**Kick-off: six-axis spray coating arm**

Integrators who build paint lines for furniture and metal-goods plants want a floor-mounted six-axis arm to replace hand spraying. They fit their own guns and hoses and compare offers line by line, so standard interfaces count. We plan 300 a year, in the middle price class.

**Work**
- Payload 13 kg, with its centre of mass up to 150 mm ahead of the tool face and 50 mm off its axis.
- Reach 2 m from the base's turning axis.
- Sideways strokes at 1.5 m/s, from 1 m out.
- The base axis turns through at least 290°. The gun tilts at least 100° from the forearm's line, to spray inside edges.
- Return to a taught point within ±1 mm at the tool face.
- Three 10 mm hoses reach the gun without hanging round the wrist, where they drip and snag.
- Two shifts a day.

**Surroundings**
- Water-borne paint mist and wash-down, IP65, up to 40 °C. No flammable coatings. A later version for solvent paint should share the large housings.
- After a power cut the arm holds its pose, and it restarts without a homing run.

**Interfaces**
- Floor: four M20 anchors on a 500 mm square. The base, with its capped connector, fits a 750 mm square.
- Tool: ISO 9409-1-63-4-M6.
- Controls: our existing cabinet, outside the booth, with six 220 V servo drives, 24 V for brakes and the stop circuit. The arm must unplug from it.
- Integrators need threads along the arm for hoses and valves; they won't drill into the arm.

**Handling**
- At most 450 kg, carried by fork truck.
- Seals, grease and axis zeros are looked after on site with hand tools.

Processes and suppliers are open.

The designer's answer:

**1. What the arm must hold**

The worst case at rest is the arm stretched out level. With estimated masses the shoulder (J2) holds 77 kg × 0.3 m + 33 × 1.0 + 14 × 1.5 + 13 × 2.0 + 13 × 2.24 = 132 kg m, about 1,300 N m. The elbow (J3) holds 13 × 1.24 + 13 × 1.0 + 14 × 0.5 = 36 kg m, about 355 N m. Over two shifts these must lie below the drives' continuous ratings.

**2. Two nearly equal links, side by side**

The upper arm is 1,000 mm long, and the wrist's first crossing lies 984 mm ahead of the elbow. A split of 1,200 and 787 reaches as far. But with the elbow bent forward by 147°, it brings the wrist only to about 0.76 m from the shoulder, against 0.64 m here.

The upper arm stands beside the turret. The forearm runs in the middle plane, reaches less than 100 mm towards it, and passes the arm's inner face at 245 mm. An arm in the middle plane would block that fold. The price is a sideways moment on the shoulder's bearings.

**3. A shoulder without a balancer**

A 3 kW motor gives 14.3 N m × 116.2 × 0.85 = 1,412 N m, so 1,300 N m takes 92 % of it. The 2 kW motor would give 938 N m and fail. A spring balancer would relieve the motor, but adds pivots in the paint mist.

The upper arm is therefore aluminium. In iron it would weigh some 50 kg more, at about 0.4 m, and ask for about 1,500 N m. Base and turret don't load J2, and are ductile iron.

**4. Main joints with the cables inside**

Cable loops outside would collect paint, so J1 to J3 have hollow cycloidal reducers with their own main bearings. Each motor stands off centre and drives through a spur pair. The tubes have 62 mm bores at J1 and J2, and 39 mm at J3.

| Axis | Motor | Ratio | Rated / peak, N m | Needed at rest, N m |
|---|---|---|---|---|
| J1 | 2 kW | 116 | 938 / 2,814 | 0, upright axis |
| J2 | 3 kW | 116 | 1,412 / 3,247 | 1,300 |
| J3 | 1.25 kW | 138 | 468 / 1,170 | 355 |
| J4 | 400 W | 48.9 | 55 / 110 | 37 from the gun |
| J5 | 400 W | 43.3 | 47 / 94 | 25 from the gun |
| J6 | 400 W | 33 | 35 / 70 | 6 from the gun |

For J4 the gun's lever is (104 + 199) × sin 60° + 25 = 287 mm. For J5 it is 199 × sin 60° + 25 = 197 mm. J2's peak puts 3,247 / 0.5 / 2 = 3.2 kN on each of two anchors, or 3,247 / 0.707 = 4.6 kN on one when the arm points over a corner. A full-speed overrun loads them far more: 65 kN on J2's cap, 0.21 m from the axis, makes 13.7 kN m, so 13.7 kN on each of two or 19 kN on one. Anchors and floor must be specified for that. The reducers' tilting load is to be confirmed with their supplier.

**5. A wrist that the hoses pass through**

A single right-angled joint would kink the hoses at full tilt, or push them outside. Two oblique joints share the bend. At 45° each they tilt the gun by 90°, which is too little; at 60° they reach 120°.

PA12 liners with a 30 mm bore keep the hoses out of the grease. Three 10 mm hoses fill a 21.5 mm circle. Behind the liners the hoses lie in an open channel along the forearm.

**6. Wrist motors behind the elbow**

In the wrist, the three motors and their gearboxes (8.9 kg) would add about 85 N m at J2 and leave it 2 % in hand. They sit at the elbow instead, and drive through three 20 × 13 mm tubes. Three nested wheels of 88, 78 and 66 teeth take the motion on; bevel pairs carry J5 and J6 round the bends.

The teeth run as they come from the quench. A spur pair has 0.14 mm of backlash and a bevel pair 0.15, which makes up to ±0.3 mm at the tool face. Grinding would reduce it; whether ±1 mm calls for that cost depends on the main reducers' lost motion. Shims set each bevel pair.

**7. Keeping mist out and grease in**

Lip seals run on hardened tracks at J4 and J5. At J6 the track is the rim of the tool flange, in plain C45, which must be induction-hardened and ground. Foam gaskets 1.5 mm thick are squeezed to 1 mm under the covers, and rebates, washers or dowels set the squeeze. The upper arm has two M10 × 1 ports, plugged here, through which a solvent version can be purged.

**8. Stops, brakes and zeros**

J1 has rubber buffers. J2 and J3 meet polyurethane caps 2° beyond their ranges; a full-speed overrun uses up a cap. The wrist has software limits only. Every motor has a 24 V brake and an absolute encoder, whose turn count a lithium cell keeps. Pins and keys set the axes to zero.

**Making, at 300 a year**
- Sand casting with machined seats: base, turret, shell, upper arm, elbow housing, hood, forearm, two wrist housings. Patterns suit this volume; die-casting tools for pieces this large don't. Walls are drafted and joint faces carry 3 mm of stock.
- Turning, hobbing and case hardening in 16MnCr5: spur gears. Bevel teeth are milled. Bearing seats are ground.
- Turning: collar, gear case, seal rings, tool flange, tubes, spacers. The tool flange's rim is then induction-hardened and ground.
- Laser cutting: covers, plates, gaskets, shims.
- Milling: stop block and polyurethane caps. Sintering: hose liners.
- Bought: motors, reducers, planetary gearboxes, bearings, seals, connector, fasteners.

**Cables**
- One connector at the back of the base takes all supplies. Each motor has a power and an encoder cable.
- The harness is clipped on both sides of each main axis, with 1 m free at J1, 0.7 m at J2 and 1 m at J3. It twists by at most about 180° a metre.
- Nothing electric lies beyond the elbow.

**Assembly**
1. Screw each main wheel to its loose centre gear, press on its bearing, and slide the set into the reducer.
2. Fit the turret with the J1 and J2 drives. Lower it onto the base, which hangs by its side pads, and bolt J1 from below.
3. Lay the harness into the base, fit the connector, close the floor and bolt the base down.
4. Bolt on the upper arm through its lower opening.
5. Build elbow, forearm and wrist on the bench, shimming the bevels in turn. Bolt the elbow on through the upper opening.
6. Pull the harness through, plug in the motors, and close shell, hood and covers.

**Service**
- The oval covers come off with eight and six screws.
- The J6 lip seal comes off over the tool flange once the gun is removed, and the J5 seal with the second housing off. For the J4 seal the whole wrist comes off, and for the shaft seals of J1 to J3, as the model seats them, the reducers.
- Grease plugs serve every gear room. The battery's place is behind the connector plate.

**Check against the brief**

| Target | Verdict |
|---|---|
| Reach 2 m | Met: 2,036 mm to the wrist's second crossing, 2,085 to the tool face |
| 13 kg at 150 / 50 mm | To be tested: by the estimated masses J2 holds it with 8 % in hand, but hoses and valves on the arm draw on that. The load must first be summed from the model's masses and theirs; above 1,412 N m J2 needs a larger motor |
| 1.5 m/s at 1 m | Met: J1's 101.4°/s gives 1.77 m/s |
| Base turn 290° | Met: 325° |
| Tilt 100° | Met: 120° |
| ±1 mm | To be tested; wrist backlash takes up to 0.3, and each minute of arc lost in J1's reducer as much again, so its supplier must state that |
| Three 10 mm hoses | They fit; kinking and wear to be tested, as the liner's centre line bends at only 22.5 mm radius |
| Two shifts | To be tested, for J2's heating and for wear, once the lives of reducers, bearings and wrist teeth are worked out |
| IP65 | To be tested |
| 40 °C | To be tested; J2's 4 mm² leads bear 13.1 A bundled, for 13 A, but only in 40 °C air. Beside the motors it is warmer, so J2 needs thicker or more heat-resistant leads |
| Power cut | Brakes and a board for the battery fitted; its holder and cell, which spare the homing run, aren't in the model yet; holding to be tested |
| Solvent version | Ports provided; its approval is separate work |
| Anchors, tool face | Met for the hole pattern and the tool face; the anchors' strength is still to be specified |
| Cabinet | Met for unplugging: one plug-in connector. The motors' ratings add up to 7.45 kW, for 6.38 kVA, so the heaviest stroke's power must be worked out |
| 750 mm square | Met: 669 × 584 mm |
| Threads for hoses and valves | Met: 14 M6 on the forearm, four M8 on the upper arm, more on the turret |
| 450 kg | Met: 385 kg |
| Fork truck | Prepared: pads with eight M10 threads take fork pockets, which are still to be designed |
| Site service | Met for grease and zeros, from outside or under covers; missed for the seals of J1 to J3, which sit behind the reducers and need a hoist. Their seats must open towards the motors instead, so that these seals come off over the cable tubes' ends once the harness is drawn back |
| Middle price | Not costed; castings, reducers and motors must be priced at 300 a year |

Two more points stay open. J2's motor runs at 2,045 rpm at full speed, 2 % over its rating, so J2 must be held to 103°/s unless the motor's supplier allows more. The J5 and J6 motors also turn with the axes before them, so the wrist's top speeds can't all be used together; the controller must limit their sums.

The model below has neither the hardened rim at J6, nor seal seats that open towards the motors at J1 to J3, nor fork pockets, nor the battery's holder and cell, nor the better leads for J2, nor a specification for the anchors. All of these but the rim hold up its release; the rim needs only a note on the flange's drawing.

design.py (build123d, millimetres) builds the pieces and their assembly, and ends with product, the parts list, where each made piece names the folder of its shop programs. Its other words: bodies: what moves as one, the first standing still; joins: how the copies of a body hold; joints: a tree, each at 0 in the pose drawn; loops: pins that close a linkage; couples: gears, screws, belts and cables; cables: drawn only; order: each copy with the way it comes from, and how far; show: about six seconds of the product at work; stands: false if it is held, hung or bolted down; mounted: what a wall, door or bench holds; yearly: how many are made in a year; spec: the ratings, loads, sizes and flows of such a product; drives: what moves each axis; tools: tool points with their payload. Part 1 of 5:

FILE: design.py
"""Six-axis spray coating arm: 2 m reach, 13 kg payload, hollow oblique wrist."""

import functools
import math
from bisect import bisect
from collections import defaultdict, namedtuple
from itertools import accumulate
from types import SimpleNamespace

from build123d import *


# ---------------------------------------------------------------- axes
SHOULDER_Z, ARM_L = 460, 1000
FOREARM_RISE, WRIST_AT = 75, 984  # J4 above J3; the crossing of J4 and J5 ahead of J3
WRIST_BEND, WRIST_LINK = 60, 104  # J5 against J4 and J6; between the two crossings
ARM_BACK, FOREARM_UP = 24, 38.4
JOINT_Y = -197  # the seams of shoulder and elbow
ARM_GAP = 2

DRAFT = 1.5
SLOPE = math.tan(math.radians(DRAFT))
STOCK = 3  # on cast faces that are machined
BLEND = 3  # where pads, bands and hubs meet a casting's wall
PLAY = 0.04  # off each pilot's diameter
CLOSE_PLAY = 0.02  # at the motors' shafts, and at the wrist's bearing seats and pilots, which set its gears' centres (H6/g5)
MILLED_PLAY, WIDE_PLAY = 0.06, 0.1  # at the main wheels' bearings, whose outer rings float; at the reducers' and the J4 seal ring's wide pilots
SHAFT_GRIP, RING_GRIP, BUSH_GRIP = 0.011, 0.012, 0.08  # on the diameters: in the pinions' bearings and the thin inner rings (k5), and on the entry bush
DOWEL_PLAY = 0.08  # in the ground holes of the J4 wheel and the J5 hub: the pilot centres, the dowels only clock, and the screws' friction carries the torque
DOWEL_TRAVEL = 2  # a dowel that clocks a piece about its pilot or its other dowel stands in a slot that points there, so much longer than wide
NIP = 0.15  # a clamp ring meets its bearing so far before it seats, which is more than the bearing's width may lack
ZERO_PIN, ZERO_KEY, ZERO_DEEP = 6, 4, 1.5  # each axis is set to zero with a pin through two holes or a key in two notches
EDGE = 0.4  # turned edges
LEAD = 0.8  # mouths of milled seats
FOAM, GASKET, REBATE = 1.5, 1, 6  # closed-cell foam as cut and as squeezed; the width of its rebate
PITCH = {3: 0.5, 4: 0.7, 5: 0.8, 6: 1, 8: 1.25, 10: 1.5, 12: 1.75, 16: 2}
CLEAR = {3: 3.4, 4: 4.5, 5: 5.5, 6: 6.6, 8: 9, 10: 11, 12: 13.5, 16: 17.5}
HEAD = {3: 5.5, 4: 7, 5: 8.5, 6: 10, 8: 13, 10: 16, 12: 18, 16: 24}
SINK = {3: 6.5, 4: 8, 5: 10, 6: 11, 8: 15, 10: 18, 12: 20, 16: 26}
WASHER = (10, 1)  # ISO 7089 M5
KEY = {3: 2.5, 4: 3, 5: 4, 6: 5, 8: 6, 10: 8, 12: 10, 16: 14}

# ---------------------------------------------------------------- base
PLATE_W, PLATE_Z0, PLATE_Z1, PLATE_R = 584, 8, 18, 14
FOOT_FROM, ANCHOR_PITCH, ANCHOR_D = 178, 500, 22  # M20 anchors
SCALLOP_SIDE, SCALLOP_FRONT = 224, 279  # the plate's edge at its middle
CONE_R0, CONE_R1, CONE_Z, SHOULDER_TOP = 275, 209, 207, 220
NECK_R, NECK_Z, BASE_WALL, FLAT_Y = 186, 247, 10, 215
BOX_X, BOX_W, BOX_Z, BOX_WALL = -303, 200, 176, 17
BASE_PAD_X, BASE_PAD_Y, BASE_PAD_Z, BASE_PAD = 75, -236, 88, (90, 28)  # both flats have two, for the fork pockets and the assembly stand
PAD_PITCH = 60
FLOOR_OPENING, FLOOR_D, FLOOR_PCD, FLOOR_T, FLOOR_Z, FLOOR_BOSS = 352, 396, 376, 3, 10, 12
LUG_X, LUG_W, LUG_Z = (-240, -184), 40, 245  # the J1 stop
EARTH_AT, BASE_CLIP = (-245, 165), (0, 118, 128)  # the screws of the outer earth and of the harness clip
DRAIN_D, DRAIN_Z, DRAIN_FROM, DRAIN_RIB = 8, 186.5, 128, 20  # it empties the cup round the J1 reducer toward +y
OUTLET_Z, OUTLET_Y = 161, 211  # under it the J1 reducer's grease comes out, at a plug in the far flat
J1_ZERO = (181, 190)  # the notches in neck and turret
PANEL_T, PANEL_EDGE, SOCKET_Z, SOCKET_CUT, SOCKET_SCREWS = 3, 7, 107, (124, 62), (148, 70)
SOCKET, SOCKET_CAP, SOCKET_INSERT = (164, 104, 39), (144, 74, 32), 22
BOARD, BOARD_R, BOARD_HOLES, BOARD_Z, BOARD_PLUG, STANDOFF_D, STANDOFF_L = (110, 36, 1.6), 2, (100, 26), 50, 40, 4.2, 10
HOLDER_HOLES, HOLDER_HOLE_D = ((9.25, -6), (-37.25, 6)), 2.6  # AA holder Keystone 2460

# ---------------------------------------------------------------- turret
TURRET_Z, TURRET_WALL, SHELL_WALL = 250, 9, 5
TURRET_ROWS = [  # y, half width, bottom, top, fullness above and below the shoulder axis
    (-182, 186, 270, 646, 2.25, 4.5), (-178, 196, 261, 655, 2.25, 4.6), (-170, 202, 256, 660, 2.25, 4.8), (-150, 205, 254, 662, 2.25, 5),
    (-80, 206, 253, 662, 2.25, 8), (0, 205, 253, 661, 2.3, 12), (70, 202, 253, 657, 2.35, 10), (130, 193, 254, 642, 2.4, 8),
    (172, 168, 258, 603, 2.5, 6), (198, 127, 276, 559, 2.5, 4.5), (210, 70, 335, 510, 2.5, 3)]
SEAM_SUM, SEAM_TILT = 512, 45  # the shell's seam lies where y + z has this value
BAND_OUT, BAND_TURRET, BAND_SHELL, SHELL_SEAT, SHELL_BOSS = 11, 17, 14, 11, 13
RIDGE_Y, RIDGE_W, RIDGE_OUT = -159, 14, 3  # round the turret's edge on the arm's side
TURRET_PAD_X, TURRET_PAD_Y, TURRET_PAD_Z, TURRET_PAD = 224, 80, 348, (80, 20)
PORT_D, PORT_Z, PORT_FLOOR, PORT_PLUG_Z = 76, 312, 160, 299
STOP_X, STOP, STOP_Z, STOP_SCREW = 208, (27, 72, 50), 223, (26, 263)
STOP_PIN, STOP_PIN_WALL, STOP_SCREW_L = (14, 28), 2.75, 55  # a spring pin round each screw takes the blow
BUFFER, BUFFER_Z, BUFFER_SINK, BUFFER_FLOOR = (26, 30, 8), 238, 8, 2
J2_LUG_ANGLE, J2_LUG_R, J2_LUG_W, J2_LUG_Y = 32, (193, 227), 54, -222  # from straight down
MARK_W, MARK_Z = 26, 688
J2_ZERO = 219  # from the axis; the holes meet when the arm stands upright

# ---------------------------------------------------------------- upper arm, along z from the shoulder axis
HUB_R, HUB_Y, TOP_R, ARM_INNER, ARM_PARTING, ARM_WALL = 181, -292, 119, -245, -262, 9
BEAM_R, BEAM_HALF, BEAM_Y = 166, 155, (-328, -312)  # round and across the shoulder; outer face at shoulder and elbow
CREST_R, CREST_HALF, CREST_TOP_R, CREST_Y = 141, 129, 99, (-370, -336)
LOWER_COVER = SimpleNamespace(z=0, length=98, r=123, y=-383, wall=11)
UPPER_COVER = SimpleNamespace(z=ARM_L - 101, length=101, r=85, y=-354, wall=10)
COVER_T, COVER_EAR, COVER_LAND = 4, 7, 5  # the land reaches from the screws in to the rebate
ARM_PADS, ARM_PAD, ARM_PAD_PITCH = ((284, -385), (745, -366)), (112, 22), 90
ARM_PLUGS, ARM_PLUG_Y = (280, 785), -290
J3_ZERO, J3_TAB = (133, 8), (30, 16, 16)  # radius and angle of the holes, which meet when the forearm is square to the arm; the arm's tab
Clip = namedtuple("Clip", "d reach high")  # the harness, and its middle from the screw and from the foot
LARGE_CLIP, SMALL_CLIP, CLIP_LEGS = Clip(52, 35, 28.8), Clip(28, 23, 16.8), 2.2
ARM_CLIPS = (165, -278, SMALL_CLIP), (866, -272, LARGE_CLIP)  # the upper one only guides the harness
ARM_EARTH = (-48, 140)  # the stud beside the lower clip
POST, POST_HOLE = (30, 16, 36), (-14, 24)  # it carries a clip behind a cable tube

# ---------------------------------------------------------------- elbow, along x from the elbow axis
ELBOW_WALL, ELBOW_BOSS_R, NOSE_X, NOSE_R, NOSE_BORE, NOSE_T = 7, 125, 200, 97, 165, 14
ELBOW_ROWS = [  # x, arm side, bottom, top, end of the bottom, far side, its lower edge, radius of the top edge
    (-152, -150, -123, 138, 96, 108, -72, 70), (-85, -152, -125, 189, 96, 124, -72, 73), (0, -155, -128, 193, 72, 128, -59, 72),
    (50, -153, -126, 191, 51, 127, -40, 72), (95, -152, -125, 189, 24, 125, -16, 72), (128, -150, -124, 184, 0, 119, 9, 79)]
BULKHEAD_X, BULKHEAD_T, ELBOW_SEAM_Y, ELBOW_SEAM_ANGLE = 143, 12, -12, 20
FACET_X, FACET_ANGLE = -2, 12
MARK_BLOCK = (126, 156, 5, 66)

# ---------------------------------------------------------------- end stops of J2 and J3, on the arm's inner face
# A polyurethane cap (95 Shore A) sits on each of the arm's two lugs, and meets a lug of the turret or the elbow's block just beyond the range.
# An overrun at full speed with 13 kg brings 330 J to J2 and 86 J to J3: a leg gives by about 60 %, at 65 and 25 kN, and the cap is then renewed.
J2_RANGE, J3_RANGE, OVERRUN = 124, 147, 2  # from the upright arm and from the straight one
J2_MEETS, J3_MEETS = 180 - J2_LUG_ANGLE - J2_RANGE - OVERRUN, J3_RANGE + OVERRUN
Stop = namedtuple("Stop", "z hub lug cap y leg flanks screws pins")  # its axis; the radii of hub, lug and cap; the lug's top; flanks: the way and offset of the two faces that meet it
J2_STOP = Stop(0, HUB_R, (177, 234), (186, 232), -207, 27, ((90 - J2_MEETS, J2_LUG_W / 2), (90 + J2_MEETS, -J2_LUG_W / 2)), [(-16, J2_ZERO), (16, J2_ZERO)], [(0, J2_ZERO)])
J3_STOP = Stop(ARM_L, TOP_R, (129, 152), (130, 158), -179, 20, ((90 + J3_MEETS, MARK_BLOCK[3]), (90 - J3_MEETS, MARK_BLOCK[2])), [(26, -138), (48, -132)], [])
CAP_T, CAP_ROOF, CAP_PLAY, CAP_SQUEEZE = 25, 7, 0.6, 1

# ---------------------------------------------------------------- forearm, along z from its flange
FOREARM_L, FOREARM_R, FOREARM_FLAT, FOREARM_WALL = 648, (94, 88), -10, 6
CHANNEL_R, FOREARM_FLANGE_T, FOREARM_BLOCK = 34, 10, 70
FLANGE_PCD, FLANGE_ANGLES, EAR_R, EAR, EAR_ANGLES = 178, (195, 225, 255, 285, 315, 345), 110, (36, 18), (62, 118)
DEEP_EAR_T, DEEP_EAR_ANGLES = 25, (90, 146)  # two more ears, which stand against the round wall and take its pull
BOSS_X, BOSS_Y, BOSS_D, BOSS_FIRST, BOSS_PITCH, BOSS_COUNT = 58, -21, 15, 206, 70, 5
RIBS = ((42, 10, 76, 150, 62, 105), (70, 8, 30, 125, 20, 80))  # x, thickness; height and length at the elbow, at the wrist
FOREARM_PAD_X, FOREARM_PAD_Y, FOREARM_PAD_Z, FOREARM_PAD, FOREARM_PAD_PITCH = 50, 92, 598, (66, 24), 44
WINDOW_Y, WINDOW_D, WINDOW_COVER, WINDOW_Z = -28, 30, (62, 66), 20

# ---------------------------------------------------------------- wrist, along z from the crossing of two axes
CASE_R, CASE_Z, CASE_FLOOR, CASE_ROOMS = 88, (-136, -86), -130, (115, 102, 87)  # its room steps down with the three wheels
COLLAR_R, COLLAR_TOP, COLLAR_PCD, COLLAR_SCREWS = 92, -62, 165, 10
CASE_SCREWS = [(68, 0), (68, 56), (68, 124), (68, 180), (64, 229), (64, 311)]  # radius, angle
FIRST_R, FIRST_FROM, FIRST_BEND, FIRST_END, FIRST_FLANGE_R, FIRST_ROOM = 71, -51, 48, 46, 75.5, 52
FIRST_BORE, FIRST_FLOOR, SECOND_FLOOR = 110, 21, 11
SECOND_R, SECOND_FROM, SECOND_END, SECOND_FLANGE_R, SECOND_ROOM = 53.5, 58, 34, 64.5, 34
RING_TOPS, RING5_PCD, RING6_PCD, SECOND_PCD = (-52, 57.5, 41.5), 143, 96, 120
SECOND_ANGLES, SECOND_DOWEL_ANGLE = (11, 33.5, 56, 78.5, 101, 170), 135  # to both sides; where the bend overhangs the flange, dowels stand in place of screws
SEALS = (136, 146, 5), (128, 136, 4), (80, 88, 4)  # the lip seals of J4, J5 and J6: track, outside, width
SEAL_LEAD, SEAL_SUNK = (0.55, 1.5), 0.2  # the 20 degree cone that a seal goes over; a lip seal below its ring's top
TOOL_D, TOOL_FACE, TOOL_PCD, TOOL_PILOT = 80, 49, 63, 40  # ISO 9409-1-63-4-M6
HOSE_BORE, THIN_W, THIN_T = 36, 8, 8  # thin-section bearings: 8 wide, 8 in section
SPUR_MODULE, SPUR_W = 1.25, 12
Train = namedtuple("Train", "pinion wheel angle z bearings")  # bearings: how many ball bearings its pinion has in the forearm
TRAINS = {4: Train(18, 88, 90, -100, 2), 5: Train(18, 78, 158, -114, 2), 6: Train(20, 66, 22, -128, 3)}
NEEDLE_AXES, NEEDLE_GRIP, NEEDLE_SUNK = (4, 5), 0.03, 0.2  # these pinions reach far, and run in an HK1816 just behind their teeth, in an R6 bore of the gear case
NEEDLE_BEARING_BORE = 18  # shaft diameter, inside the needles
NEEDLE_BEARING_OD = 24  # outside diameter, once pressed in
NEEDLE_BEARING_L = 16  # width
NEEDLE_BEARING_NEEDLE = 2  # needle diameter
NEEDLE_BEARING_N = 24  # needles
NEEDLE_BEARING_WALL = 1.0  # cup wall
BEVEL_MODULE, BEVEL_ADDENDUM, BEVEL_DEDENDUM, BEVEL_CONE = 3, 2.4, 3, 90 - WRIST_BEND / 2  # stub teeth, 1 : 1
Bevel = namedtuple("Bevel", "teeth width r")
BEVEL_5, BEVEL_HUB, BEVEL_6 = Bevel(35, 9, 54), Bevel(35, 9, 55), Bevel(23, 8, 37)
PRESSURE_ANGLE, MAIN_BACKLASH = 20, 0.1  # off each tooth of the spur pairs ahead of the main reducers
# The wrist's teeth run as they come from the quench. A spur pair's 0.14 allows 0.19 of centre error, against 0.07 of fits, 0.05 of ovality and 0.05 of bores and run-out; a bevel pair has 0.15.
# That is 9, 20 and 42 minutes of arc at J4, J5 and J6, and within 0.3 either way at the flange's centre.
SPUR_BACKLASH, BEVEL_BACKLASH = 0.07, 0.075  # off each tooth
# Shims set the bevels in turn: J5, the idler, the output. They lie beside outer rings, which slide out of their seats
SHIM, SHIM_ROOM = 0.5, 0.3  # picked within 0.15 either way; the gap that lets a seal ring follow
IDLER_NIP = 0.03  # the idler's two are picked as a pair that stands so far proud, which clamps its outer ring
SHAFT_TUBE, SHAFT_D, SHAFT_OD, SHAFT_FRONT, SHAFT_SLOT, FERRULE_OD, FERRULE_L = (20, 13), 14, 19, -206, 28, 26, 34
SHAFT_FLOAT = 2  # a tube slides on its planetary's key and ends so far from the shoulder, for the errors of length and the forearm's shrinking in the cold
SHAFT_MOUTH, SHAFT_GUIDE = (1.2, 2), 28  # the bell mouth that finds a stub, and the bores that lead the ferrule to it
SHAFT_KEY, PINION_BEARING, SPACER_L, PINION_FLOAT = (5, 20), (15, 32, 9), 37, 0.3  # a seat is so much longer than its bearings and spacer
PINION_NECK, PINION_HOLE, NECK_HOLE = NEEDLE_BEARING_BORE - 0.008, 29, 21  # h5
LINER_ID, LINER_OD, LINER_BEND, LINER_BOSS, LINER_SPIGOT = 30, 35.2, 13, 31, (32.7, 15, 21)  # its spigots' diameter and ends
CUFF_D, CUFF_SOCKET, CUFF_END, LINER_SEAL = 35.8, 33, 29, 25  # the bronze cuffs that carry a liner in the gears' bores
CIRCLIP_GROOVE, CIRCLIP_T = 14.3, 1
BUSH_D, BUSH_END, BUSH_SEAL, WHEEL6_BORE = 40, -96.5, -100, 36.6  # the bush seals in the J6 sleeve, beyond the wheel's joint and screws
Thin = namedtuple("Thin", "r z0 out z1 seat nest")  # seat and nest: the radii that its inner ring is pressed onto and its outer ring slides into


def thin(bore, z):
    return Thin(bore / 2, z, bore / 2 + THIN_T, z + THIN_W, (bore + RING_GRIP) / 2, (bore + CLOSE_PLAY) / 2 + THIN_T)


J4_BEARING, J5_BEARING, J6_BEARING, IDLER_BEARING = thin(130, -67), thin(110, FIRST_END - 6), thin(70, SECOND_END - 6), thin(80, SECOND_FROM - 2)
OUTER_BEARINGS, INNER_BEARINGS = (thin(80, -100), thin(80, -52)), (thin(50, -104), thin(50, -41))  # of the two sleeves
LEDGE, SNAP_T, SNAP_W, SNAP_DEEP = 2.5, 2, 3.4, 1.3  # a shoulder that bears on one ring; snap rings, picked by thickness to leave no end play
CLAMP_T = 4  # the ring that clamps the J4 bearing on its wheel
WHEEL4_PCD, WHEEL5_PCD, WHEEL6_PCD, OUTPUT_PCD, OUTPUT_PILOT, HUB_PILOT = 121, 73, 43, 58, 46, 106
CORD, STILL_GLAND = 2, (2.8, 1.5)  # O-rings, and the width and depth of their glands
X_RING, RUNNING_GLAND = (33.05, 1.78), (2.2, 1.6)  # the turning seals of the hoses' bore, AS568-027
FACE_CORD, FACE_GLAND = 3, (4, 2.3)  # between a reducer's carrier and its link
THIN_CORD, THIN_GLAND = 1.5, 1.2  # the small face seals and the depth of their glands
MOTOR_GLAND = (2.1, 1.15)  # round the pilots of the motors that stand in grease
RING_CORDS, FLANGE_CORD = {5: 130, 6: 88}, 66  # the bores of the O-rings under two seal rings and behind the tool flange
COLLAR_PLUG_ANGLE, COLLAR_PLUG_Z = -18, -76  # between two screws, on a spot face in place of a boss

# ---------------------------------------------------------------- drives, along z from the reducer's seat
Drive = namedtuple("Drive", "flange_d flange_t body_d spigot front face carrier_d ratio wall case_pcd case_n case_m case_l carrier_pcd carrier_n carrier_m carrier_l washer face_ring web dowel "
                            "tube_d tube_bore tube_flange hub_d hub_pilot hub_pcd hub_m hub_l teeth wheel_z bearing seal motor_z clip post_angle")
LARGE = Drive(  # hollow cycloidal reducer 200C, for J1 and J2
    flange_d=347, flange_t=30, body_d=284, spigot=30, front=60, face=70, carrier_d=250, ratio=34.86, wall=10,
    case_pcd=316, case_n=8, case_m=12, case_l=50, carrier_pcd=190, carrier_n=9, carrier_m=16, carrier_l=60, washer=(17, 30, 3), face_ring=224, web=30, dowel=10,
    tube_d=70, tube_bore=62, tube_flange=96, hub_d=124, hub_pilot=84, hub_pcd=106, hub_m=6, hub_l=20,
    teeth=(27, 90), wheel_z=(-56, -38), bearing=(90, 115, 13), seal=(70, 90, 10), motor_z=-96, clip=LARGE_CLIP, post_angle=-100)
SMALL = Drive(  # hollow cycloidal reducer 50C, for J3
    flange_d=222, flange_t=18, body_d=176, spigot=18, front=42, face=50, carrier_d=150, ratio=32.54, wall=8,
    case_pcd=200, case_n=8, case_m=8, case_l=35, carrier_pcd=114, carrier_n=9, carrier_m=10, carrier_l=45, washer=(10.5, 25, 4), face_ring=134, web=22, dowel=8,
    tube_d=45, tube_bore=39, tube_flange=68, hub_d=90, hub_pilot=56, hub_pcd=76, hub_m=5, hub_l=16,
    teeth=(17, 72), wheel_z=(-37, -22), bearing=(60, 78, 10), seal=(45, 62, 8), motor_z=-62, clip=SMALL_CLIP, post_angle=50)
MAIN_MODULE, CENTRE_GEAR_L, TUBE_FLANGE_T = 2, 24, 5
BEARING_FLOAT = 1  # the reducer locates its wheel, so the outer ring of the wheel's bearing stands clear of its floor
GREASE_ANGLES = {1: (90,), 2: (110, 290), 3: (140, 240)}  # each chamber has a plug to fill it and one to vent it; J1 is filled through the turret's port
OUTLET_D, OUTLET_ANGLE, OUTLET_CORD, OUTLET_TAP = 9, 60, 12, 11  # the old grease is driven through the reducer, and leaves between two of the carrier's screws
CARRIER_TURNS = 200, 120  # J2's outlet lies at the bottom, and J3's beside the harness
EARTH_STUD = (0, -63)  # on the base's web
EndPlate = namedtuple("EndPlate", "d t web hole sink")  # it clamps a pinion against its motor's shoulder
Servo = namedtuple("Servo", "watts torque rpm grams frame body brake encoder pilot pcd screw screw_l flange shaft shoulder shaft_l key end_screw plate plug")
SERVO_2KW = Servo(2000, 9.5, 2000, 10500, 130, 120, 38, 32, 110, 145, 8, 30, 14, 22, 7, 55, (6, 32), 8, EndPlate(30, 8, 3, 8.4, 13.5), 23)
SERVO_3KW = SERVO_2KW._replace(watts=3000, torque=14.3, grams=13500, body=145)
SERVO_1KW = Servo(1250, 4, 3000, 4200, 80, 92, 30, 26, 70, 90, 5, 16, 8, 16, 5, 35, (5, 20), 5, EndPlate(20, 6, 2, 5.3, 9), 17)
SERVO_400W = Servo(400, 1.27, 3000, 1800, 60, 72, 28, 25, 50, 70, 4, 16, 7, 14, 4, 30, (5, 20), 0, None, 17)
PLANET = SimpleNamespace(d=60, round=47, adapter=32, pilot=40, pcd=52, shoulder=7, shaft_l=35, ratio=10, turned=45)
ENCODER_PLUG, SOCKET_HIGH, PLUG_GRIP, PLUG_L = 12, 10, 7, {23: 36, 17: 30, 12: 26}  # by their threads
J1_MOTOR_ANGLE, J3_MOTOR_ANGLE, J2_SEAT_Y, J3_SEAT_Y = 150, -45, -168, -180

# ---------------------------------------------------------------- frames
UP, DOWN = Plane.XY, Plane((0, 0, 0), (1, 0, 0), (0, 0, -1))
FRONT, BACK = Plane.YZ, Plane((0, 0, 0), (0, -1, 0), (-1, 0, 0))
RIGHT, LEFT = Plane.XZ, Plane((0, 0, 0), (-1, 0, 0), (0, 1, 0))
ARM = Pos(0, 0, SHOULDER_Z) * Rot(0, -ARM_BACK, 0)
ELBOW = ARM * Pos(0, 0, ARM_L) * Rot(0, ARM_BACK - FOREARM_UP, 0)
TUBE = Pos(0, 0, FOREARM_RISE) * Rot(0, 90, 0)  # the J4 axis in the elbow
FOREARM = ELBOW * TUBE * Pos(0, 0, NOSE_X)
W4 = ELBOW * TUBE * Pos(0, 0, WRIST_AT)
BEND_5, BEND_6 = Rot(0, WRIST_BEND, 0), Pos(0, 0, WRIST_LINK) * Rot(0, -WRIST_BEND, 0)
W5 = W4 * BEND_5
W6 = W5 * BEND_6
FLIP = Rot(180, 0, 0)
J1_SEAT = Pos(0, 0, TURRET_Z) * Rot(0, 0, J1_MOTOR_ANGLE) * FLIP
J2_SEAT = Pos(0, J2_SEAT_Y, SHOULDER_Z) * RIGHT.location
J3_SEAT = Pos(0, J3_SEAT_Y, 0) * RIGHT.location * Rot(0, 0, J3_MOTOR_ANGLE)  # in the elbow
J2_CARRIER = Pos(0, J2_SEAT_Y, 0) * RIGHT.location  # in the arm
J3_CARRIER = Pos(0, J3_SEAT_Y, ARM_L) * RIGHT.location
J2_WEB, J3_WEB = (seat * Rot(0, 0, turned) for seat, turned in zip((J2_CARRIER, J3_CARRIER), CARRIER_TURNS))
SEAM = Plane((0, SEAM_SUM / 2, SEAM_SUM / 2), (1, 0, 0), (0, math.sin(math.radians(SEAM_TILT)), math.cos(math.radians(SEAM_TILT))))
ELBOW_SEAM = Plane(Pos(BULKHEAD_X, ELBOW_SEAM_Y, 0) * Rot(0, 0, ELBOW_SEAM_ANGLE) * Rot(-90, 0, 0))
BULKHEAD = BACK.offset(-BULKHEAD_X)
PANEL = Pos(BOX_X, 0, 0) * BACK.location


# ---------------------------------------------------------------- features
# Each lies on a plane whose z points at the tool.
Flat = namedtuple("Flat", "plane z box high")  # all that stands above z inside x0, x1, y0, y1
Bore = namedtuple("Bore", "plane floor top d at island lead", defaults=((0, 0), 0, None))  # lead: where its mouth is chamfered
Holes = namedtuple("Holes", "plane z points d depth kind", defaults=("drill",))  # drill, spot (flat floor), ream, tap, tap through, plug
Slot = namedtuple("Slot", "plane floor top start end w")  # along y, between the centres of its ends
Back = namedtuple("Back", "plane z w island")  # the far side of a flange, from the rim in to the island
Rebate = namedtuple("Rebate", "plane z outline")  # for a gasket, inside a cover's screws
Pocket = namedtuple("Pocket", "plane floor top outline")
Groove = namedtuple("Groove", "floor mouth z0 z1")  # radii


class Rim(Bore):
    """A hub's rim is faced in one set-up with its seat, so that the joint's running gap doesn't depend on the casting."""


def polar(r, angle):
    return r * math.cos(math.radians(angle)), r * math.sin(math.radians(angle))


def circle(pcd, count, start=0):
    return [polar(pcd / 2, start + 360 * k / count) for k in range(count)]


def mirrored(points):
    """The same places, seen from the other side."""
    return [(x, -y) for x, y in points]


def corners(w, h, x=0, y=0):
    return [(x + a * w / 2, y + b * h / 2) for a, b in ((1, 1), (-1, 1), (-1, -1), (1, -1))]


def rod(d, z0, z1, at=(0, 0), plane=Plane.XY):
    return Solid.make_cylinder(d / 2, z1 - z0, Plane(plane.location * Pos(*at, z0)))


def block(x0, x1, y0, y1, z0, z1, plane=Plane.XY):
    return Solid.make_box(x1 - x0, y1 - y0, z1 - z0, Plane(plane.location * Pos(x0, y0, z0)))


def oblong(length, w):
    with BuildSketch(mode=Mode.PRIVATE) as s:
        SlotOverall(length, w, rotation=90)
    return s.face()


def tile(w, h, r, at=(0, 0)):
    with BuildSketch(mode=Mode.PRIVATE) as s:
        with Locations(at):
            RectangleRounded(w, h, r)
    return s.sketch


def disc(d, at=(0, 0)):
    return Pos(*at) * Face(Wire.make_circle(d / 2))


def face_on(part, plane):
    """The part's face in this plane, as a sketch on it."""
    faces = [plane.location.inverse() * face for face in part.faces().filter_by(plane)]
    return min(faces, key=lambda face: (round(abs(face.center().Z), 2), -face.area))


def pitch_of(holes):
    return 1 if holes.kind == "plug" else PITCH[holes.d]


def pilot_hole(holes):
    """Diameter and depth of the hole that is drilled for a tap or a reamer."""
    if holes.kind == "ream":
        return round(holes.d - 0.2, 1), holes.depth + 1
    return round((holes.d - pitch_of(holes)) * 10 + 0.01) / 10, holes.depth + (3 * pitch_of(holes) if holes.kind == "tap" else 0)


def removed(feature):
    f = feature
    if isinstance(f, Flat):
        return [block(*f.box, f.z, f.z + f.high, f.plane)]
    if isinstance(f, Slot):
        return [Solid.extrude(f.plane.location * Pos(0, (f.start + f.end) / 2, f.floor) * oblong(f.end - f.start + f.w, f.w), f.plane.z_dir * (f.top - f.floor))]
    if isinstance(f, Rebate):
        return [Solid.extrude(f.plane.location * Pos(0, 0, f.z - GASKET) * f.outline, f.plane.z_dir * 2 * GASKET)]
    if isinstance(f, Pocket):
        return [Solid.extrude(f.plane.location * Pos(0, 0, f.floor) * f.outline, f.plane.z_dir * (f.top - f.floor))]
    if isinstance(f, Back):
        return [f.plane.location * spun([(f.island / 2 + r, f.z - z) for r, z in ((0, 0), (20, 0), (20, f.w), (0, f.w))])]
    if isinstance(f, Bore):
        r = f.d / 2
        wall = [(r, f.top)] if f.lead is None else [(r, f.lead - LEAD), (r + LEAD, f.lead), (r + LEAD, f.lead + 0.2), (r, f.lead + 0.2), (r, f.top + 0.3)]
        outline = [(f.island / 2, f.floor), (r, f.floor), *wall, (f.island / 2, wall[-1][1])]
        return [f.plane.location * Pos(*f.at) * spun(outline)]
    outline = [(0, 0), (f.d / 2, 0), (f.d / 2, -f.depth), (0, -f.depth)]
    if f.kind in ("tap", "ream"):
        core, deep = pilot_hole(f)
        outline[3:] = [(core / 2, -f.depth), (core / 2, -deep), (0, -deep)]
    hole = spun(outline)
    return [f.plane.location * Pos(*p, f.z) * hole for p in f.points]


def zero_notch(plane, top, start, end):
    return Slot(plane, top - ZERO_DEEP, top, start, end, ZERO_KEY)


def dowel_slot(plane, top, at, d, depth, toward=(0, 0)):
    along = Plane(plane.location * Pos(*at) * Rot(0, 0, math.degrees(math.atan2(toward[1] - at[1], toward[0] - at[0])) - 90))
    return Slot(along, top - depth, top, -DOWEL_TRAVEL / 2, DOWEL_TRAVEL / 2, d + CLOSE_PLAY)


def hole_and_slot(plane, top, dowels, d, depth):
    return [Holes(plane, top, dowels[:1], d, depth, "ream"), dowel_slot(plane, top, dowels[1], d, depth, dowels[0])]


def machine(features):
    for feature in features:
        add(removed(feature), mode=Mode.SUBTRACT)


def machine_at_once(features):
    add([cut for feature in features for cut in removed(feature)], mode=Mode.SUBTRACT)


def threads(features):
    """The tapped holes among the features."""
    return [{"male": False, "d": f.d, "pitch": pitch_of(f), "from": spot(f.plane.location, *p, f.z), "to": spot(f.plane.location, *p, f.z - f.depth)}
            for f in features if isinstance(f, Holes) and f.kind in ("tap", "tap through", "plug") for p in f.points]


def spot(place, x=0, y=0, z=0):
    return [round(v, 4) for v in (place * Pos(x, y, z)).position]


def way(place, x=0, y=0, z=1):
    return [round(v, 6) for v in ((place * Pos(x, y, z)).position - place.position).normalized()]


def section(outline):
    return Face(Wire.make_polygon([(r, 0, z) for r, z in outline]))


def spun(outline):
    return Solid.revolve(section(outline), 360, Axis.Z)


def broken(outline, edge=EDGE):
    """A turned outline with its square outer corners chamfered."""
    turn = sum(a[0] * b[1] - a[1] * b[0] for a, b in zip(outline, outline[1:] + outline[:1]))
    out = []
    for k, p in enumerate(outline):
        a, b = Vector(outline[k - 1]) - Vector(p), Vector(outline[(k + 1) % len(outline)]) - Vector(p)
        if p[0] and abs(a.dot(b)) < 1e-6 and b.cross(a).Z * turn > 0 and min(a.length, b.length) > 1.9 * edge:
            out += [(p[0] + v.X / v.length * edge, p[1] + v.Y / v.length * edge) for v in (a, b)]
        else:
            out.append(p)
    return out


def turn(outline, grooves=(), edge=EDGE):
    revolve(section(broken(outline, edge)), Axis.Z)
    for g in grooves:
        revolve(section([(g.floor, g.z0), (g.mouth, g.z0), (g.mouth, g.z1), (g.floor, g.z1)]), Axis.Z, mode=Mode.SUBTRACT)


def rounded(points, radii):
    """A closed wire through corners in space, each with its radius."""
    points, arcs = [Vector(p) for p in points], []
    for k, (p, r) in enumerate(zip(points, radii)):
        a, b = (points[k - 1] - p).normalized(), (points[(k + 1) % len(points)] - p).normalized()
        half = math.radians(a.get_angle(b)) / 2
        arcs.append((p + a * (r / math.tan(half)), p + (a + b).normalized() * (r / math.sin(half) - r), p + b * (r / math.tan(half))))
    edges = []
    for k, arc in enumerate(arcs):
        edges += [Edge.make_three_point_arc(*arc)] if radii[k] else []
        edges.append(Edge.make_line(arc[2], arcs[(k + 1) % len(arcs)][0]))
    return Wire(edges)


def pad(plane, at, size, z0, z1, turned=0, taper=2):
    """An oblong cast pad, of that size at its top."""
    with BuildPart(mode=Mode.PRIVATE) as p:
        with BuildSketch(plane.offset(z1)):
            with Locations(at):
                SlotOverall(*size, rotation=turned)
        extrude(amount=z0 - z1, taper=-taper)
    return p.part


def even(rows, count=24):
    """Rows at even steps, on curves that pass through the given ones and never overshoot them."""
    steps = [math.hypot(b[0] - a[0], max(abs(v - u) for u, v in zip(a[1:4], b[1:4]))) for a, b in zip(rows, rows[1:])]
    rates = [[(v - u) / h for u, v in zip(a, b)] for a, b, h in zip(rows, rows[1:], steps)]
    slopes = [rates[0], *([2 * p * q / (p + q) if p * q > 0 else 0 for p, q in zip(a, b)] for a, b in zip(rates, rates[1:])), rates[-1]]
    out = []
    for i in range(count):
        s, k = i * sum(steps) / (count - 1), 0
        while k < len(steps) - 1 and s > steps[k]:
            s, k = s - steps[k], k + 1
        t, h = s / steps[k], steps[k]
        out.append([(1 + 2 * t) * (1 - t) ** 2 * a + t * (1 - t) ** 2 * h * p + t * t * (3 - 2 * t) * b + t * t * (t - 1) * h * q for a, b, p, q in zip(rows[k], rows[k + 1], slopes[k], slopes[k + 1])])
    return out


# ---------------------------------------------------------------- what a reducer asks of the two links that it joins
def centres(drive):
    return MAIN_MODULE * sum(drive.teeth) / 2


def wheel_r(drive):
    return MAIN_MODULE * (drive.teeth[1] + 2) / 2


def levels(drive):
    """The floor of the gear chamber, the far sides of bearing and seal, and the end of their boss."""
    bearing = drive.wheel_z[0] - 2 - drive.bearing[2]
    seal = bearing - BEARING_FLOAT - drive.seal[2]
    return drive.wheel_z[0] - 4, bearing, seal, seal - 4


def motor_place(drive, turned=0):
    return Pos(centres(drive), 0, drive.motor_z) * Rot(0, 0, turned)


def gear_housing(drive, servo, turned=0):
    """The metal round a reducer's spigot, the gears and the motor's seat."""
    chamber, bearing, seal, end = levels(drive)
    ring, step, w = drive.flange_d / 2 + drive.wall, -drive.spigot - 2, drive.wall
    with BuildPart(mode=Mode.PRIVATE) as p:
        add(spun([(0, -1), (ring, -1), (ring, step - 2), (drive.body_d / 2 + 2, step - w - 1), (wheel_r(drive) + 3 + w, step - w - 1), (wheel_r(drive) + 2 + w, chamber - w),
                  (drive.bearing[1] / 2 + w, chamber - w - 1), (drive.bearing[1] / 2 + w - 2, end), (0, end)]))
        with BuildSketch(Plane(motor_place(drive, turned)).offset(-STOCK)):
            RectangleRounded(servo.frame + 2, servo.frame + 2, servo.frame / 9)
        extrude(amount=step - drive.motor_z + STOCK - 1)
    return p.part


def gear_chamber(drive, out):
    """The cored room in it, from out ahead of the seat."""
    chamber, bearing, seal, end = levels(drive)
    recess, body, wheel = drive.flange_d / 2 + 1 - STOCK, drive.body_d / 2 - STOCK, wheel_r(drive) + 4
    with BuildPart(mode=Mode.PRIVATE) as p:
        add(spun([(0, out), (recess, out), (recess, STOCK), (body, STOCK), (body, -drive.spigot), (wheel, -drive.spigot), (wheel - 1, chamber), (drive.bearing[1] / 2 - STOCK, chamber),
                  (drive.bearing[1] / 2 - STOCK, bearing + 2), (drive.tube_d / 2 + 3, bearing + 2), (drive.tube_d / 2 + 3, end - 6), (0, end - 6)]))
        add(rod(MAIN_MODULE * drive.teeth[0] + 14, drive.motor_z - 8, -drive.spigot + 1, (centres(drive), 0)))
    return p.part


def housing_features(seat, drive, servo, out, turned=0, lead=None):
    chamber, bearing, seal, end = levels(drive)
    plane, motor = Plane(seat), Plane(seat * motor_place(drive, turned) * FLIP)
    half, floor = servo.frame / 2 + 2, bearing - BEARING_FLOAT
    return [Bore(plane, 0, out, drive.flange_d + 2, lead=lead), Bore(plane, -drive.spigot - 2, 0, drive.body_d, lead=0),
            Bore(plane, floor, chamber + 1, drive.bearing[1] + MILLED_PLAY, lead=chamber), Bore(plane, seal, floor, drive.seal[1], lead=floor),
            Holes(plane, 0, circle(drive.case_pcd, drive.case_n, 180 / drive.case_n), drive.case_m, drive.case_l - drive.flange_t + 3, "tap"),
            Flat(motor, 0, (-half, half, -half, half), STOCK + 1), Bore(motor, -MOTOR_GLAND[1], 0, servo.pilot + 2 * MOTOR_GLAND[0]), Bore(motor, -6, 0, servo.pilot, lead=-MOTOR_GLAND[1]),
            Holes(motor, 0, circle(servo.pcd, 4, 45), servo.screw, servo.screw_l - servo.flange + 2, "tap")]


def grease_ports(drive, axis):
    return [Pos(*polar(wheel_r(drive) - 9, angle), levels(drive)[0] - drive.wall + 1) * FLIP for angle in GREASE_ANGLES[axis]]


def grease_features(seat, drive, axis):
    ports = [seat * port for port in grease_ports(drive, axis)]
    plane = Plane(ports[0])
    points = [tuple(plane.to_local_coords(port.position))[:2] for port in ports]
    return [Holes(plane, 4, points, 14, 4, "spot"), Holes(plane, 0, points, 8, drive.wall + 1, "plug")]


def post_place(drive):
    """The foot of the post whose clip holds the harness in line with the cable tube."""
    return Pos(0, 0, levels(drive)[3] - 6) * FLIP * Rot(0, 0, drive.post_angle) * Pos(drive.clip.reach - POST_HOLE[0], drive.clip.high + POST[1] / 2)


def clip_boss(place, high):
    return place * spun([(0, 2), (11, 2), (12, -high), (0, -high)])


def clip_features(place, screw=6):
    return [Holes(Plane(place), 3, [(0, 0)], 26, 3, "spot"), Holes(Plane(place), 0, [(0, 0)], screw, 12, "tap")]


def carrier_dowel(drive):
    return polar(drive.carrier_pcd / 2, 180 / drive.carrier_n)


def carrier_outlet(drive):
    return polar(drive.carrier_pcd / 2, OUTLET_ANGLE)


def carrier_cup(drive, out):
    """The cast hollow that takes a reducer's case, screw heads and carrier, from out behind the seat."""
    heads, body = drive.case_pcd / 2 + HEAD[drive.case_m] / 2 + 3, drive.body_d / 2 + 4
    return [(0, -out), (heads + 1, -out), (heads, drive.flange_t + drive.case_m + 3), (body, drive.front + 3), (drive.carrier_d / 2, drive.face - 3), (drive.carrier_d / 2 - 4, drive.face - 3),
            (drive.tube_flange / 2 + 4, drive.face - 3), (drive.tube_flange / 2 + 4, drive.face + drive.web + 12), (0, drive.face + drive.web + 12)]


def carrier_features(seat, drive, studs=()):
    inside, behind = Plane(seat * FLIP), Plane(seat)
    points, (x, y), outlet = circle(drive.carrier_pcd, drive.carrier_n), carrier_dowel(drive), mirrored([carrier_outlet(drive)])
    return [Bore(inside, -drive.face, -drive.face + 8, drive.carrier_d, lead=-drive.face + 3),
            Holes(inside, -drive.face, mirrored(points), CLEAR[drive.carrier_m], drive.web + 4), dowel_slot(inside, -drive.face, (x, -y), drive.dowel, 1.5 * drive.dowel),
            Holes(inside, -drive.face, outlet, OUTLET_CORD + 2 * THIN_CORD, THIN_GLAND, "spot"), Holes(inside, -drive.face, outlet, OUTLET_D, drive.web - OUTLET_TAP),
            Holes(behind, drive.face + drive.web + 4, [*points, *studs], drive.washer[1] + 2, 4, "spot"), *[Holes(behind, drive.face + drive.web, [stud], 5, 11, "tap") for stud in studs]]


def outlet_features(seat, drive):
    """The outlet goes on through the web, to a plug under the arm's cover."""
    top = drive.face + drive.web
    return [Holes(Plane(seat * FLIP), OUTLET_TAP - top, mirrored([carrier_outlet(drive)]), 8, OUTLET_TAP + 2, "plug"), Holes(Plane(seat), top + 4, [carrier_outlet(drive)], 14, 4, "spot")]


def rim_face(plane, z, r, at=(0, 0)):
    return Rim(plane, z, z + STOCK + 1, 2 * (r + STOCK), at)


# ---------------------------------------------------------------- base
def cone_r(z):
    return CONE_R0 + (CONE_R1 - CONE_R0) * (z - PLATE_Z1) / (CONE_Z - PLATE_Z1)


def flanks(y):
    """What lies between the cone's two flats."""
    rise = NECK_Z + 20
    return Solid.extrude(Face(Wire.make_polygon([(-400, -y, -20), (-400, y, -20), (-400, y - rise * SLOPE, rise), (-400, rise * SLOPE - y, rise)])), (800, 0, 0))


@functools.cache
def base_skin():
    w, f = PLATE_W / 2, FOOT_FROM
    with BuildPart(mode=Mode.PRIVATE) as cone:
        outline = [(0, PLATE_Z1 - 2), (cone_r(PLATE_Z1 - 2), PLATE_Z1 - 2), (cone_r(SHOULDER_TOP - 1), SHOULDER_TOP - 1), (NECK_R + 1, SHOULDER_TOP), (NECK_R, NECK_Z), (0, NECK_Z)]
        revolve(Face(rounded([(r, 0, z) for r, z in outline], (0, 0, 14, 4, 2, 0))), Axis.Z)
        add(flanks(FLAT_Y + 3), mode=Mode.INTERSECT)
        fillet([e for e in cone.edges() if e.geom_type not in (GeomType.LINE, GeomType.CIRCLE)], 8)
    with BuildPart(mode=Mode.PRIVATE) as p:
        with BuildSketch(UP.offset(PLATE_Z0)) as plate:
            with BuildLine():
                for k, depth in enumerate((SCALLOP_FRONT, SCALLOP_SIDE, w - 0.5, SCALLOP_SIDE)):
                    at = lambda x, y: Vector(x, y).rotate(Axis.Z, 90 * k)
                    ThreePointArc(at(w, -f), at(depth, 0), at(w, f))
                    Polyline(at(w, f), at(w, w), at(f, w))
            make_face()
            fillet([v for v in plate.vertices() if min(abs(v.X), abs(v.Y)) > f + 1], PLATE_R)
        extrude(amount=PLATE_Z1 - PLATE_Z0)
        with BuildSketch(UP.offset(PLATE_Z0)):  # the feet
            add(plate.sketch_local)
            Rectangle(2 * f, 2 * w + 2, mode=Mode.SUBTRACT)
            Rectangle(2 * w + 2, 2 * f, mode=Mode.SUBTRACT)
        extrude(amount=-PLATE_Z0 - STOCK)
        add(cone.part)
        fillet(p.edges(Select.NEW), BLEND + 1)
        with BuildSketch(BACK.offset(150)):  # the connector box
            with BuildLine():
                lean = (BOX_Z - PLATE_Z0) * SLOPE
                add(rounded([(-BOX_W / 2 - lean, PLATE_Z0), (BOX_W / 2 + lean, PLATE_Z0), (BOX_W / 2, BOX_Z), (-BOX_W / 2, BOX_Z)], (0, 0, 5, 5)))
            make_face()
        extrude(amount=-BOX_X - 150 + STOCK)
        fillet([e for e in p.edges(Select.NEW) if e.center().Z > PLATE_Z1 + BLEND + 2], BLEND + 1)
        with BuildSketch(UP.offset(LUG_Z)):
            with Locations((sum(LUG_X) / 2, 0)):
                RectangleRounded(LUG_X[1] - LUG_X[0], LUG_W, 4)
        extrude(amount=-135, taper=-DRAFT)
        add([pad(side, (x, BASE_PAD_Z), BASE_PAD, FLAT_Y - 8, -BASE_PAD_Y + 2, 90) for side in (RIGHT, LEFT) for x in (-BASE_PAD_X, BASE_PAD_X)])
        fillet(p.edges(Select.NEW), BLEND)
    return p.part


PANEL_SIZE, PANEL_MIDDLE = (BOX_W, BOX_Z - PLATE_Z0), (0, (BOX_Z + PLATE_Z0) / 2)
PANEL_SCREWS = [(y, z) for z in (PLATE_Z0 + PANEL_EDGE, BOX_Z - PANEL_EDGE) for y in (PANEL_EDGE - BOX_W / 2, 0, BOX_W / 2 - PANEL_EDGE)]
FLOOR_SCREWS = circle(FLOOR_PCD, 8, 22.5)
BASE_CLIP_SEAT = Pos(*BASE_CLIP) * FLIP


def box_opening(grow=0):
    return tile(*(size - 2 * (BOX_WALL - grow) for size in PANEL_SIZE), 14 + grow, PANEL_MIDDLE)

@functools.cache
def base_room():
    deck, web = TURRET_Z - LARGE.face - LARGE.web - 2, TURRET_Z - LARGE.front - 17
    with BuildPart(mode=Mode.PRIVATE) as p:
        outline = [(0, PLATE_Z1 + 2), (cone_r(PLATE_Z1 + 2) - BASE_WALL, PLATE_Z1 + 2), (cone_r(CONE_Z) - BASE_WALL, CONE_Z), (NECK_R - 2, CONE_Z - 6), (LARGE.body_d / 2 + 6, web),
                   (LARGE.carrier_d / 2 + 2, web - 6), (LARGE.carrier_pcd / 2 + 19, deck), (0, deck)]
        revolve(Face(rounded([(r, 0, z) for r, z in outline], (0, 5, 5, 10, 10, 10, 6, 0))), Axis.Z)
        add(flanks(FLAT_Y + 3 - BASE_WALL), mode=Mode.INTERSECT)
        extrude(BACK.offset(150) * box_opening(), amount=-BOX_X - 150 + 40)
        fillet([e for e in p.edges(Select.NEW) if e.center().X > BOX_X], 5)
        add(rod(FLOOR_OPENING, -40, PLATE_Z1 + 4))
        add([rod(FLOOR_BOSS, PLATE_Z1, PLATE_Z1 + 10, at) for at in FLOOR_SCREWS], mode=Mode.SUBTRACT)
        add(clip_boss(BASE_CLIP_SEAT, 42), mode=Mode.SUBTRACT)
        with BuildSketch(LEFT.offset(BASE_CLIP[1])):  # the rib round drain and outlet
            with Locations((0, (OUTLET_Z + DRAIN_Z + DRAIN_RIB) / 2)):
                SlotCenterToCenter(DRAIN_Z + DRAIN_RIB - OUTLET_Z, DRAIN_RIB, rotation=90)
        extrude(amount=FLAT_Y - BASE_CLIP[1], mode=Mode.SUBTRACT)
    return p.part


def base_cup():
    outline = carrier_cup(LARGE, 30)
    outline[1:2] = [(LARGE.flange_d / 2 + 4, -30), (LARGE.flange_d / 2 + 3, LARGE.flange_t + 4)]
    return J1_SEAT * spun(outline)


BASE_FEATURES = [
    Flat(DOWN, 0, (-PLATE_W, PLATE_W, -PLATE_W, PLATE_W), STOCK + 1), Bore(DOWN, -FLOOR_Z, -PLATE_Z0 + 1, FLOOR_D + 2), Holes(DOWN, 0, corners(ANCHOR_PITCH, ANCHOR_PITCH), ANCHOR_D, PLATE_Z1 + 1),
    Rebate(DOWN, -FLOOR_Z, disc(FLOOR_OPENING + 2 * REBATE)), Holes(DOWN, -FLOOR_Z, FLOOR_SCREWS, 5, 11, "tap"), *clip_features(BASE_CLIP_SEAT),
    *carrier_features(J1_SEAT, LARGE, [EARTH_STUD]), Holes(UP, PLATE_Z1, [EARTH_AT], 5, 11, "tap through"), zero_notch(UP, NECK_Z, NECK_R - 12, J1_ZERO[1]),
    Flat(BACK, -BOX_X, (-BOX_W, BOX_W, 0, BOX_Z + 10), STOCK + 1), Rebate(BACK, -BOX_X, box_opening(REBATE).face()), Holes(BACK, -BOX_X, PANEL_SCREWS, 5, 11, "tap"),
    *[f for side in (RIGHT, LEFT) for f in (Flat(side, -BASE_PAD_Y, (-100, 100, BASE_PAD_Z - 50, BASE_PAD_Z + 50), STOCK), Holes(side, -BASE_PAD_Y, corners(2 * BASE_PAD_X, PAD_PITCH, 0, BASE_PAD_Z), 10, 16, "tap"))],
    Holes(LEFT, FLAT_Y, [(0, OUTLET_Z)], 16, FLAT_Y - OUTLET_Y, "spot")]
DRAINS = [Holes(LEFT, FLAT_Y, [(0, DRAIN_Z)], DRAIN_D, FLAT_Y - DRAIN_FROM), Holes(LEFT, OUTLET_Y, [(0, OUTLET_Z)], OUTLET_D, OUTLET_Y - LARGE.carrier_pcd / 2 + 6),
          Holes(LEFT, OUTLET_Y, [(0, OUTLET_Z)], 10, OUTLET_TAP, "plug")]


def make_base():
    with BuildPart() as p:
        add(base_skin())
        add(base_room(), mode=Mode.SUBTRACT)
        add(base_cup(), mode=Mode.SUBTRACT)
        machine_at_once([*BASE_FEATURES, *DRAINS])
    return p.part


# ---------------------------------------------------------------- turret and shell
def arch(y, half, z0, z1, above, below):
    """The turret's outline across y: two halves of superellipses that meet at the shoulder's height."""
    edges = []
    for high, power in ((z1 - SHOULDER_Z, above), (z0 - SHOULDER_Z, below)):
        turns = [k * math.pi / 1200 for k in range(1201)]
        fine = [Vector(half * math.copysign(abs(math.cos(t)) ** (2 / power), math.cos(t)), y, SHOULDER_Z + high * (abs(math.sin(t)) ** (2 / power) if 0 < t < 3.1415 else 0)) for t in turns]
        run = [0, *accumulate((b - a).length for a, b in zip(fine, fine[1:]))]
        spots = [(bisect(run, s := run[-1] * k / 18) - 1, s) for k in range(1, 18)]
        points = [fine[0], *(fine[i] + (fine[i + 1] - fine[i]) * ((s - run[i]) / (run[i + 1] - run[i])) for i, s in spots), fine[-1]]
        ways = [Vector(0, 0, math.copysign(run[-1] / 18, high * sign)) for sign in (1, -1)]
        edges.append(Edge.make_spline(points, ways, parameters=list(range(19)), scale=False))
    return Wire(edges)


@functools.cache
def turret_body(wall=0):
    """The form of turret and shell, or the one that lies a wall's thickness inside it."""
    rows = []
    for k, row in enumerate(TURRET_ROWS):
        a, b = TURRET_ROWS[max(k - 1, 0)], TURRET_ROWS[min(k + 1, len(TURRET_ROWS) - 1)]
        slopes = [(b[i] - a[i]) / (b[0] - a[0]) * sign for i, sign in ((1, 1), (2, -1), (3, 1))]
        shift = wall * slopes[0] / math.hypot(1, slopes[0])
        half, low, top = (m * shift - wall * math.hypot(1, m) for m in slopes)
        rows.append((row[0] + shift, row[1] + half, row[2] - low, row[3] + top, *row[4:]))
    return Solid.make_loft([arch(*row) for row in even(rows, 30)])


def beside_seam(z0, z1):
    return block(-400, 400, -800, 400, z0, z1, SEAM)


def ridge():
    """A round bead over the top and down both sides; it runs out at the bottom corners."""
    _, half, z0, z1, *fullness = TURRET_ROWS[3]
    section = [(RIDGE_Y + u * RIDGE_W / 2, RIDGE_OUT * (1 - u * u)) for u in (-1.6, -0.8, 0, 0.8, 1.6)]
    return Solid.make_loft([arch(y, half + out, z0 + TURRET_WALL, z1 + out, *fullness) for y, out in section])


def j2_lug(side):
    place = Pos(0, 0, SHOULDER_Z) * RIGHT.location * Rot(0, 0, side * J2_LUG_ANGLE)
    with BuildPart(mode=Mode.PRIVATE) as p:
        with BuildSketch(Plane(place).offset(-J2_LUG_Y)):
            with Locations((0, -sum(J2_LUG_R) / 2)):
                RectangleRounded(J2_LUG_W, J2_LUG_R[1] - J2_LUG_R[0], 3)
        extrude(amount=-62)
    return p.part


@functools.cache
def turret_skin():
    with BuildPart(mode=Mode.PRIVATE) as p:
        add(turret_body() & beside_seam(-700, -5))
        add(turret_body(-BAND_OUT) & beside_seam(-BAND_TURRET, STOCK))
        fillet(p.edges(Select.NEW), BLEND)
        add(ridge() & beside_seam(-700, -8))
        add(Pos(0, 0, SHOULDER_Z) * RIGHT.location * spun([(0, 160), (HUB_R + 16, 160), (HUB_R + 16, 180), (HUB_R + 2, -JOINT_Y), (HUB_R, STOCK - JOINT_Y), (0, STOCK - JOINT_Y)]))
        add(rod(2 * NECK_R + 4, TURRET_Z - STOCK, TURRET_Z + 24))
        add([j2_lug(side) for side in (1, -1)])
        add(block(-MARK_W / 2, MARK_W / 2, JOINT_Y + 3, JOINT_Y + 18, SHOULDER_Z + HUB_R, MARK_Z))
        add([pad(FRONT, (y, TURRET_PAD_Z), TURRET_PAD, 192, TURRET_PAD_X + 2, 90, 6) for y in (-TURRET_PAD_Y, TURRET_PAD_Y)])
        fillet(p.edges(Select.NEW), BLEND)
        add(block(170, STOP_X + 2, -STOP[1] / 2 - 3, STOP[1] / 2 + 3, TURRET_Z - STOCK, STOP_Z + STOP[2] + 1))
    return p.part


def port():
    return FRONT.location * Pos(0, PORT_Z) * spun([(0, PORT_FLOOR - 1), (PORT_D / 2 - 6, PORT_FLOOR - 1), (PORT_D / 2 - 1.5, PORT_FLOOR + 4), (PORT_D / 2 + 0.5, 240), (0, 240)])


@functools.cache
def turret_room():
    with BuildPart(mode=Mode.PRIVATE) as p:
        add(turret_body(TURRET_WALL) & beside_seam(-700, 30))
        add(J1_SEAT * gear_housing(LARGE, SERVO_2KW), mode=Mode.SUBTRACT)
        add(J2_SEAT * gear_housing(LARGE, SERVO_3KW), mode=Mode.SUBTRACT)
        add(clip_boss(J1_SEAT * post_place(LARGE), 24), mode=Mode.SUBTRACT)
        add(block(-184, 184, JOINT_Y, J2_SEAT_Y + 2, TURRET_Z, MARK_Z), mode=Mode.SUBTRACT)
        add(rod(PORT_D + 2 * TURRET_WALL, PORT_FLOOR - 14, 220, (0, PORT_Z), FRONT), mode=Mode.SUBTRACT)
        add(rod(24, wheel_r(LARGE), PORT_FLOOR, (0, PORT_PLUG_Z), FRONT), mode=Mode.SUBTRACT)
    return p.part


@functools.cache
def seam_section(wall):
    """The turret's outline in the seam's plane."""
    return Face(face_on(turret_body(wall) & beside_seam(-700, 0), SEAM).outer_wire())


@functools.cache
def shell_screws():
    """Eight places round the band, in the seam's plane."""
    rim = seam_section(-BAND_OUT + 7).outer_wire()
    points = [rim.position_at(k / 720) for k in range(720)]
    middle = (min(v.Y for v in points) + max(v.Y for v in points)) / 2
    nearest = lambda angle: min(points, key=lambda v: abs(math.degrees(math.atan2(v.X, middle - v.Y)) - angle))
    half = [(round(v.X), round(v.Y)) for v in map(nearest, (25, 68, 112, 155))]
    return half + [(-x, y) for x, y in half]


def turret_features():
    stop = [(-STOP_SCREW[0], STOP_SCREW[1]), STOP_SCREW]
    return [*housing_features(J1_SEAT, LARGE, SERVO_2KW, STOCK + 1)[1:], zero_notch(DOWN, -TURRET_Z, -J1_ZERO[1], -J1_ZERO[0]), Flat(Plane(J1_SEAT), 0, (-215, 215, -215, 215), STOCK + 1),
            rim_face(RIGHT, -JOINT_Y, HUB_R, (0, SHOULDER_Z)), *housing_features(J2_SEAT, LARGE, SERVO_3KW, J2_SEAT_Y - JOINT_Y + 1, lead=J2_SEAT_Y - JOINT_Y), Holes(RIGHT, -JOINT_Y - 3, [(0, SHOULDER_Z + J2_ZERO)], ZERO_PIN, 16, "ream"),
            *grease_features(J1_SEAT, LARGE, 1), *grease_features(J2_SEAT, LARGE, 2), *clip_features(J1_SEAT * post_place(LARGE)),
            Flat(SEAM, 0, (-230, 230, -600, -50), STOCK + 1), Rebate(SEAM, 0, seam_section(0.5)), Holes(SEAM, 0, shell_screws(), 5, 11, "tap"),
            Flat(FRONT, TURRET_PAD_X, (-100, 100, TURRET_PAD_Z - 50, TURRET_PAD_Z + 50), STOCK), Flat(FRONT, STOP_X, (-42, 42, TURRET_Z - 5, STOP_Z + STOP[2] + 2), STOCK),
            Holes(FRONT, TURRET_PAD_X, corners(2 * TURRET_PAD_Y, PAD_PITCH, 0, TURRET_PAD_Z), 6, 12, "tap"), Holes(FRONT, TURRET_PAD_X, [(-TURRET_PAD_Y, TURRET_PAD_Z), (TURRET_PAD_Y, TURRET_PAD_Z)], 8, 14, "tap"),
            Holes(FRONT, STOP_X, stop, STOP_PIN[0], STOP_PIN[1] / 2, "spot"), Holes(FRONT, STOP_X - STOP_PIN[1] / 2, stop, 8, 16, "tap"),
            Holes(FRONT, PORT_FLOOR + 2, [(0, PORT_PLUG_Z)], 14, 4, "spot"), Holes(FRONT, PORT_FLOOR - 2, [(0, PORT_PLUG_Z)], 8, 11, "plug"), Holes(FRONT, PORT_FLOOR - 2, [(0, PORT_PLUG_Z)], 7, PORT_FLOOR - wheel_r(LARGE) - 2)]


def turret_cores():
    return [J1_SEAT * gear_chamber(LARGE, 50), J2_SEAT * gear_chamber(LARGE, 80)]


def make_turret():
    with BuildPart() as p:
        add(turret_skin())
        add(turret_room(), mode=Mode.SUBTRACT)
        add(turret_cores(), mode=Mode.SUBTRACT)
        add(port(), mode=Mode.SUBTRACT)
        machine(turret_features())
    return p.part


@functools.cache
def shell_skin():
    with BuildPart(mode=Mode.PRIVATE) as p:
        add(turret_body() & beside_seam(6, 500))
        add(turret_body(-BAND_OUT) & beside_seam(-STOCK, BAND_SHELL))
        fillet(p.edges(Select.NEW), BLEND)
        # At the top and the far side the band leans away under the screws, so they stand on bosses.
        boss = spun([(0, 0), (SHELL_BOSS / 2, 0), (SHELL_BOSS / 2 - 0.4, SHELL_SEAT + 1), (0, SHELL_SEAT + 1)])
        add([SEAM.location * Pos(*at) * boss for at in sorted(shell_screws(), key=lambda at: abs(at[0]))[:4]])
    return p.part


def shell_features():
    under = Plane(SEAM.location * FLIP)
    return [Flat(under, 0, (-230, 230, 50, 600), STOCK + 1), Holes(SEAM, SHELL_SEAT + 100, shell_screws(), SINK[5], 100, "spot"), Holes(under, 0, mirrored(shell_screws()), CLEAR[5], SHELL_SEAT + 1)]


def make_turret_shell():
    with BuildPart() as p:
        add(shell_skin())
        add(turret_body(SHELL_WALL), mode=Mode.SUBTRACT)
        machine(shell_features())
    return p.part


# ---------------------------------------------------------------- upper arm
def arm_half(z, hub=BEAM_HALF, top=TOP_R):
    return hub + (top - hub) * z / ARM_L
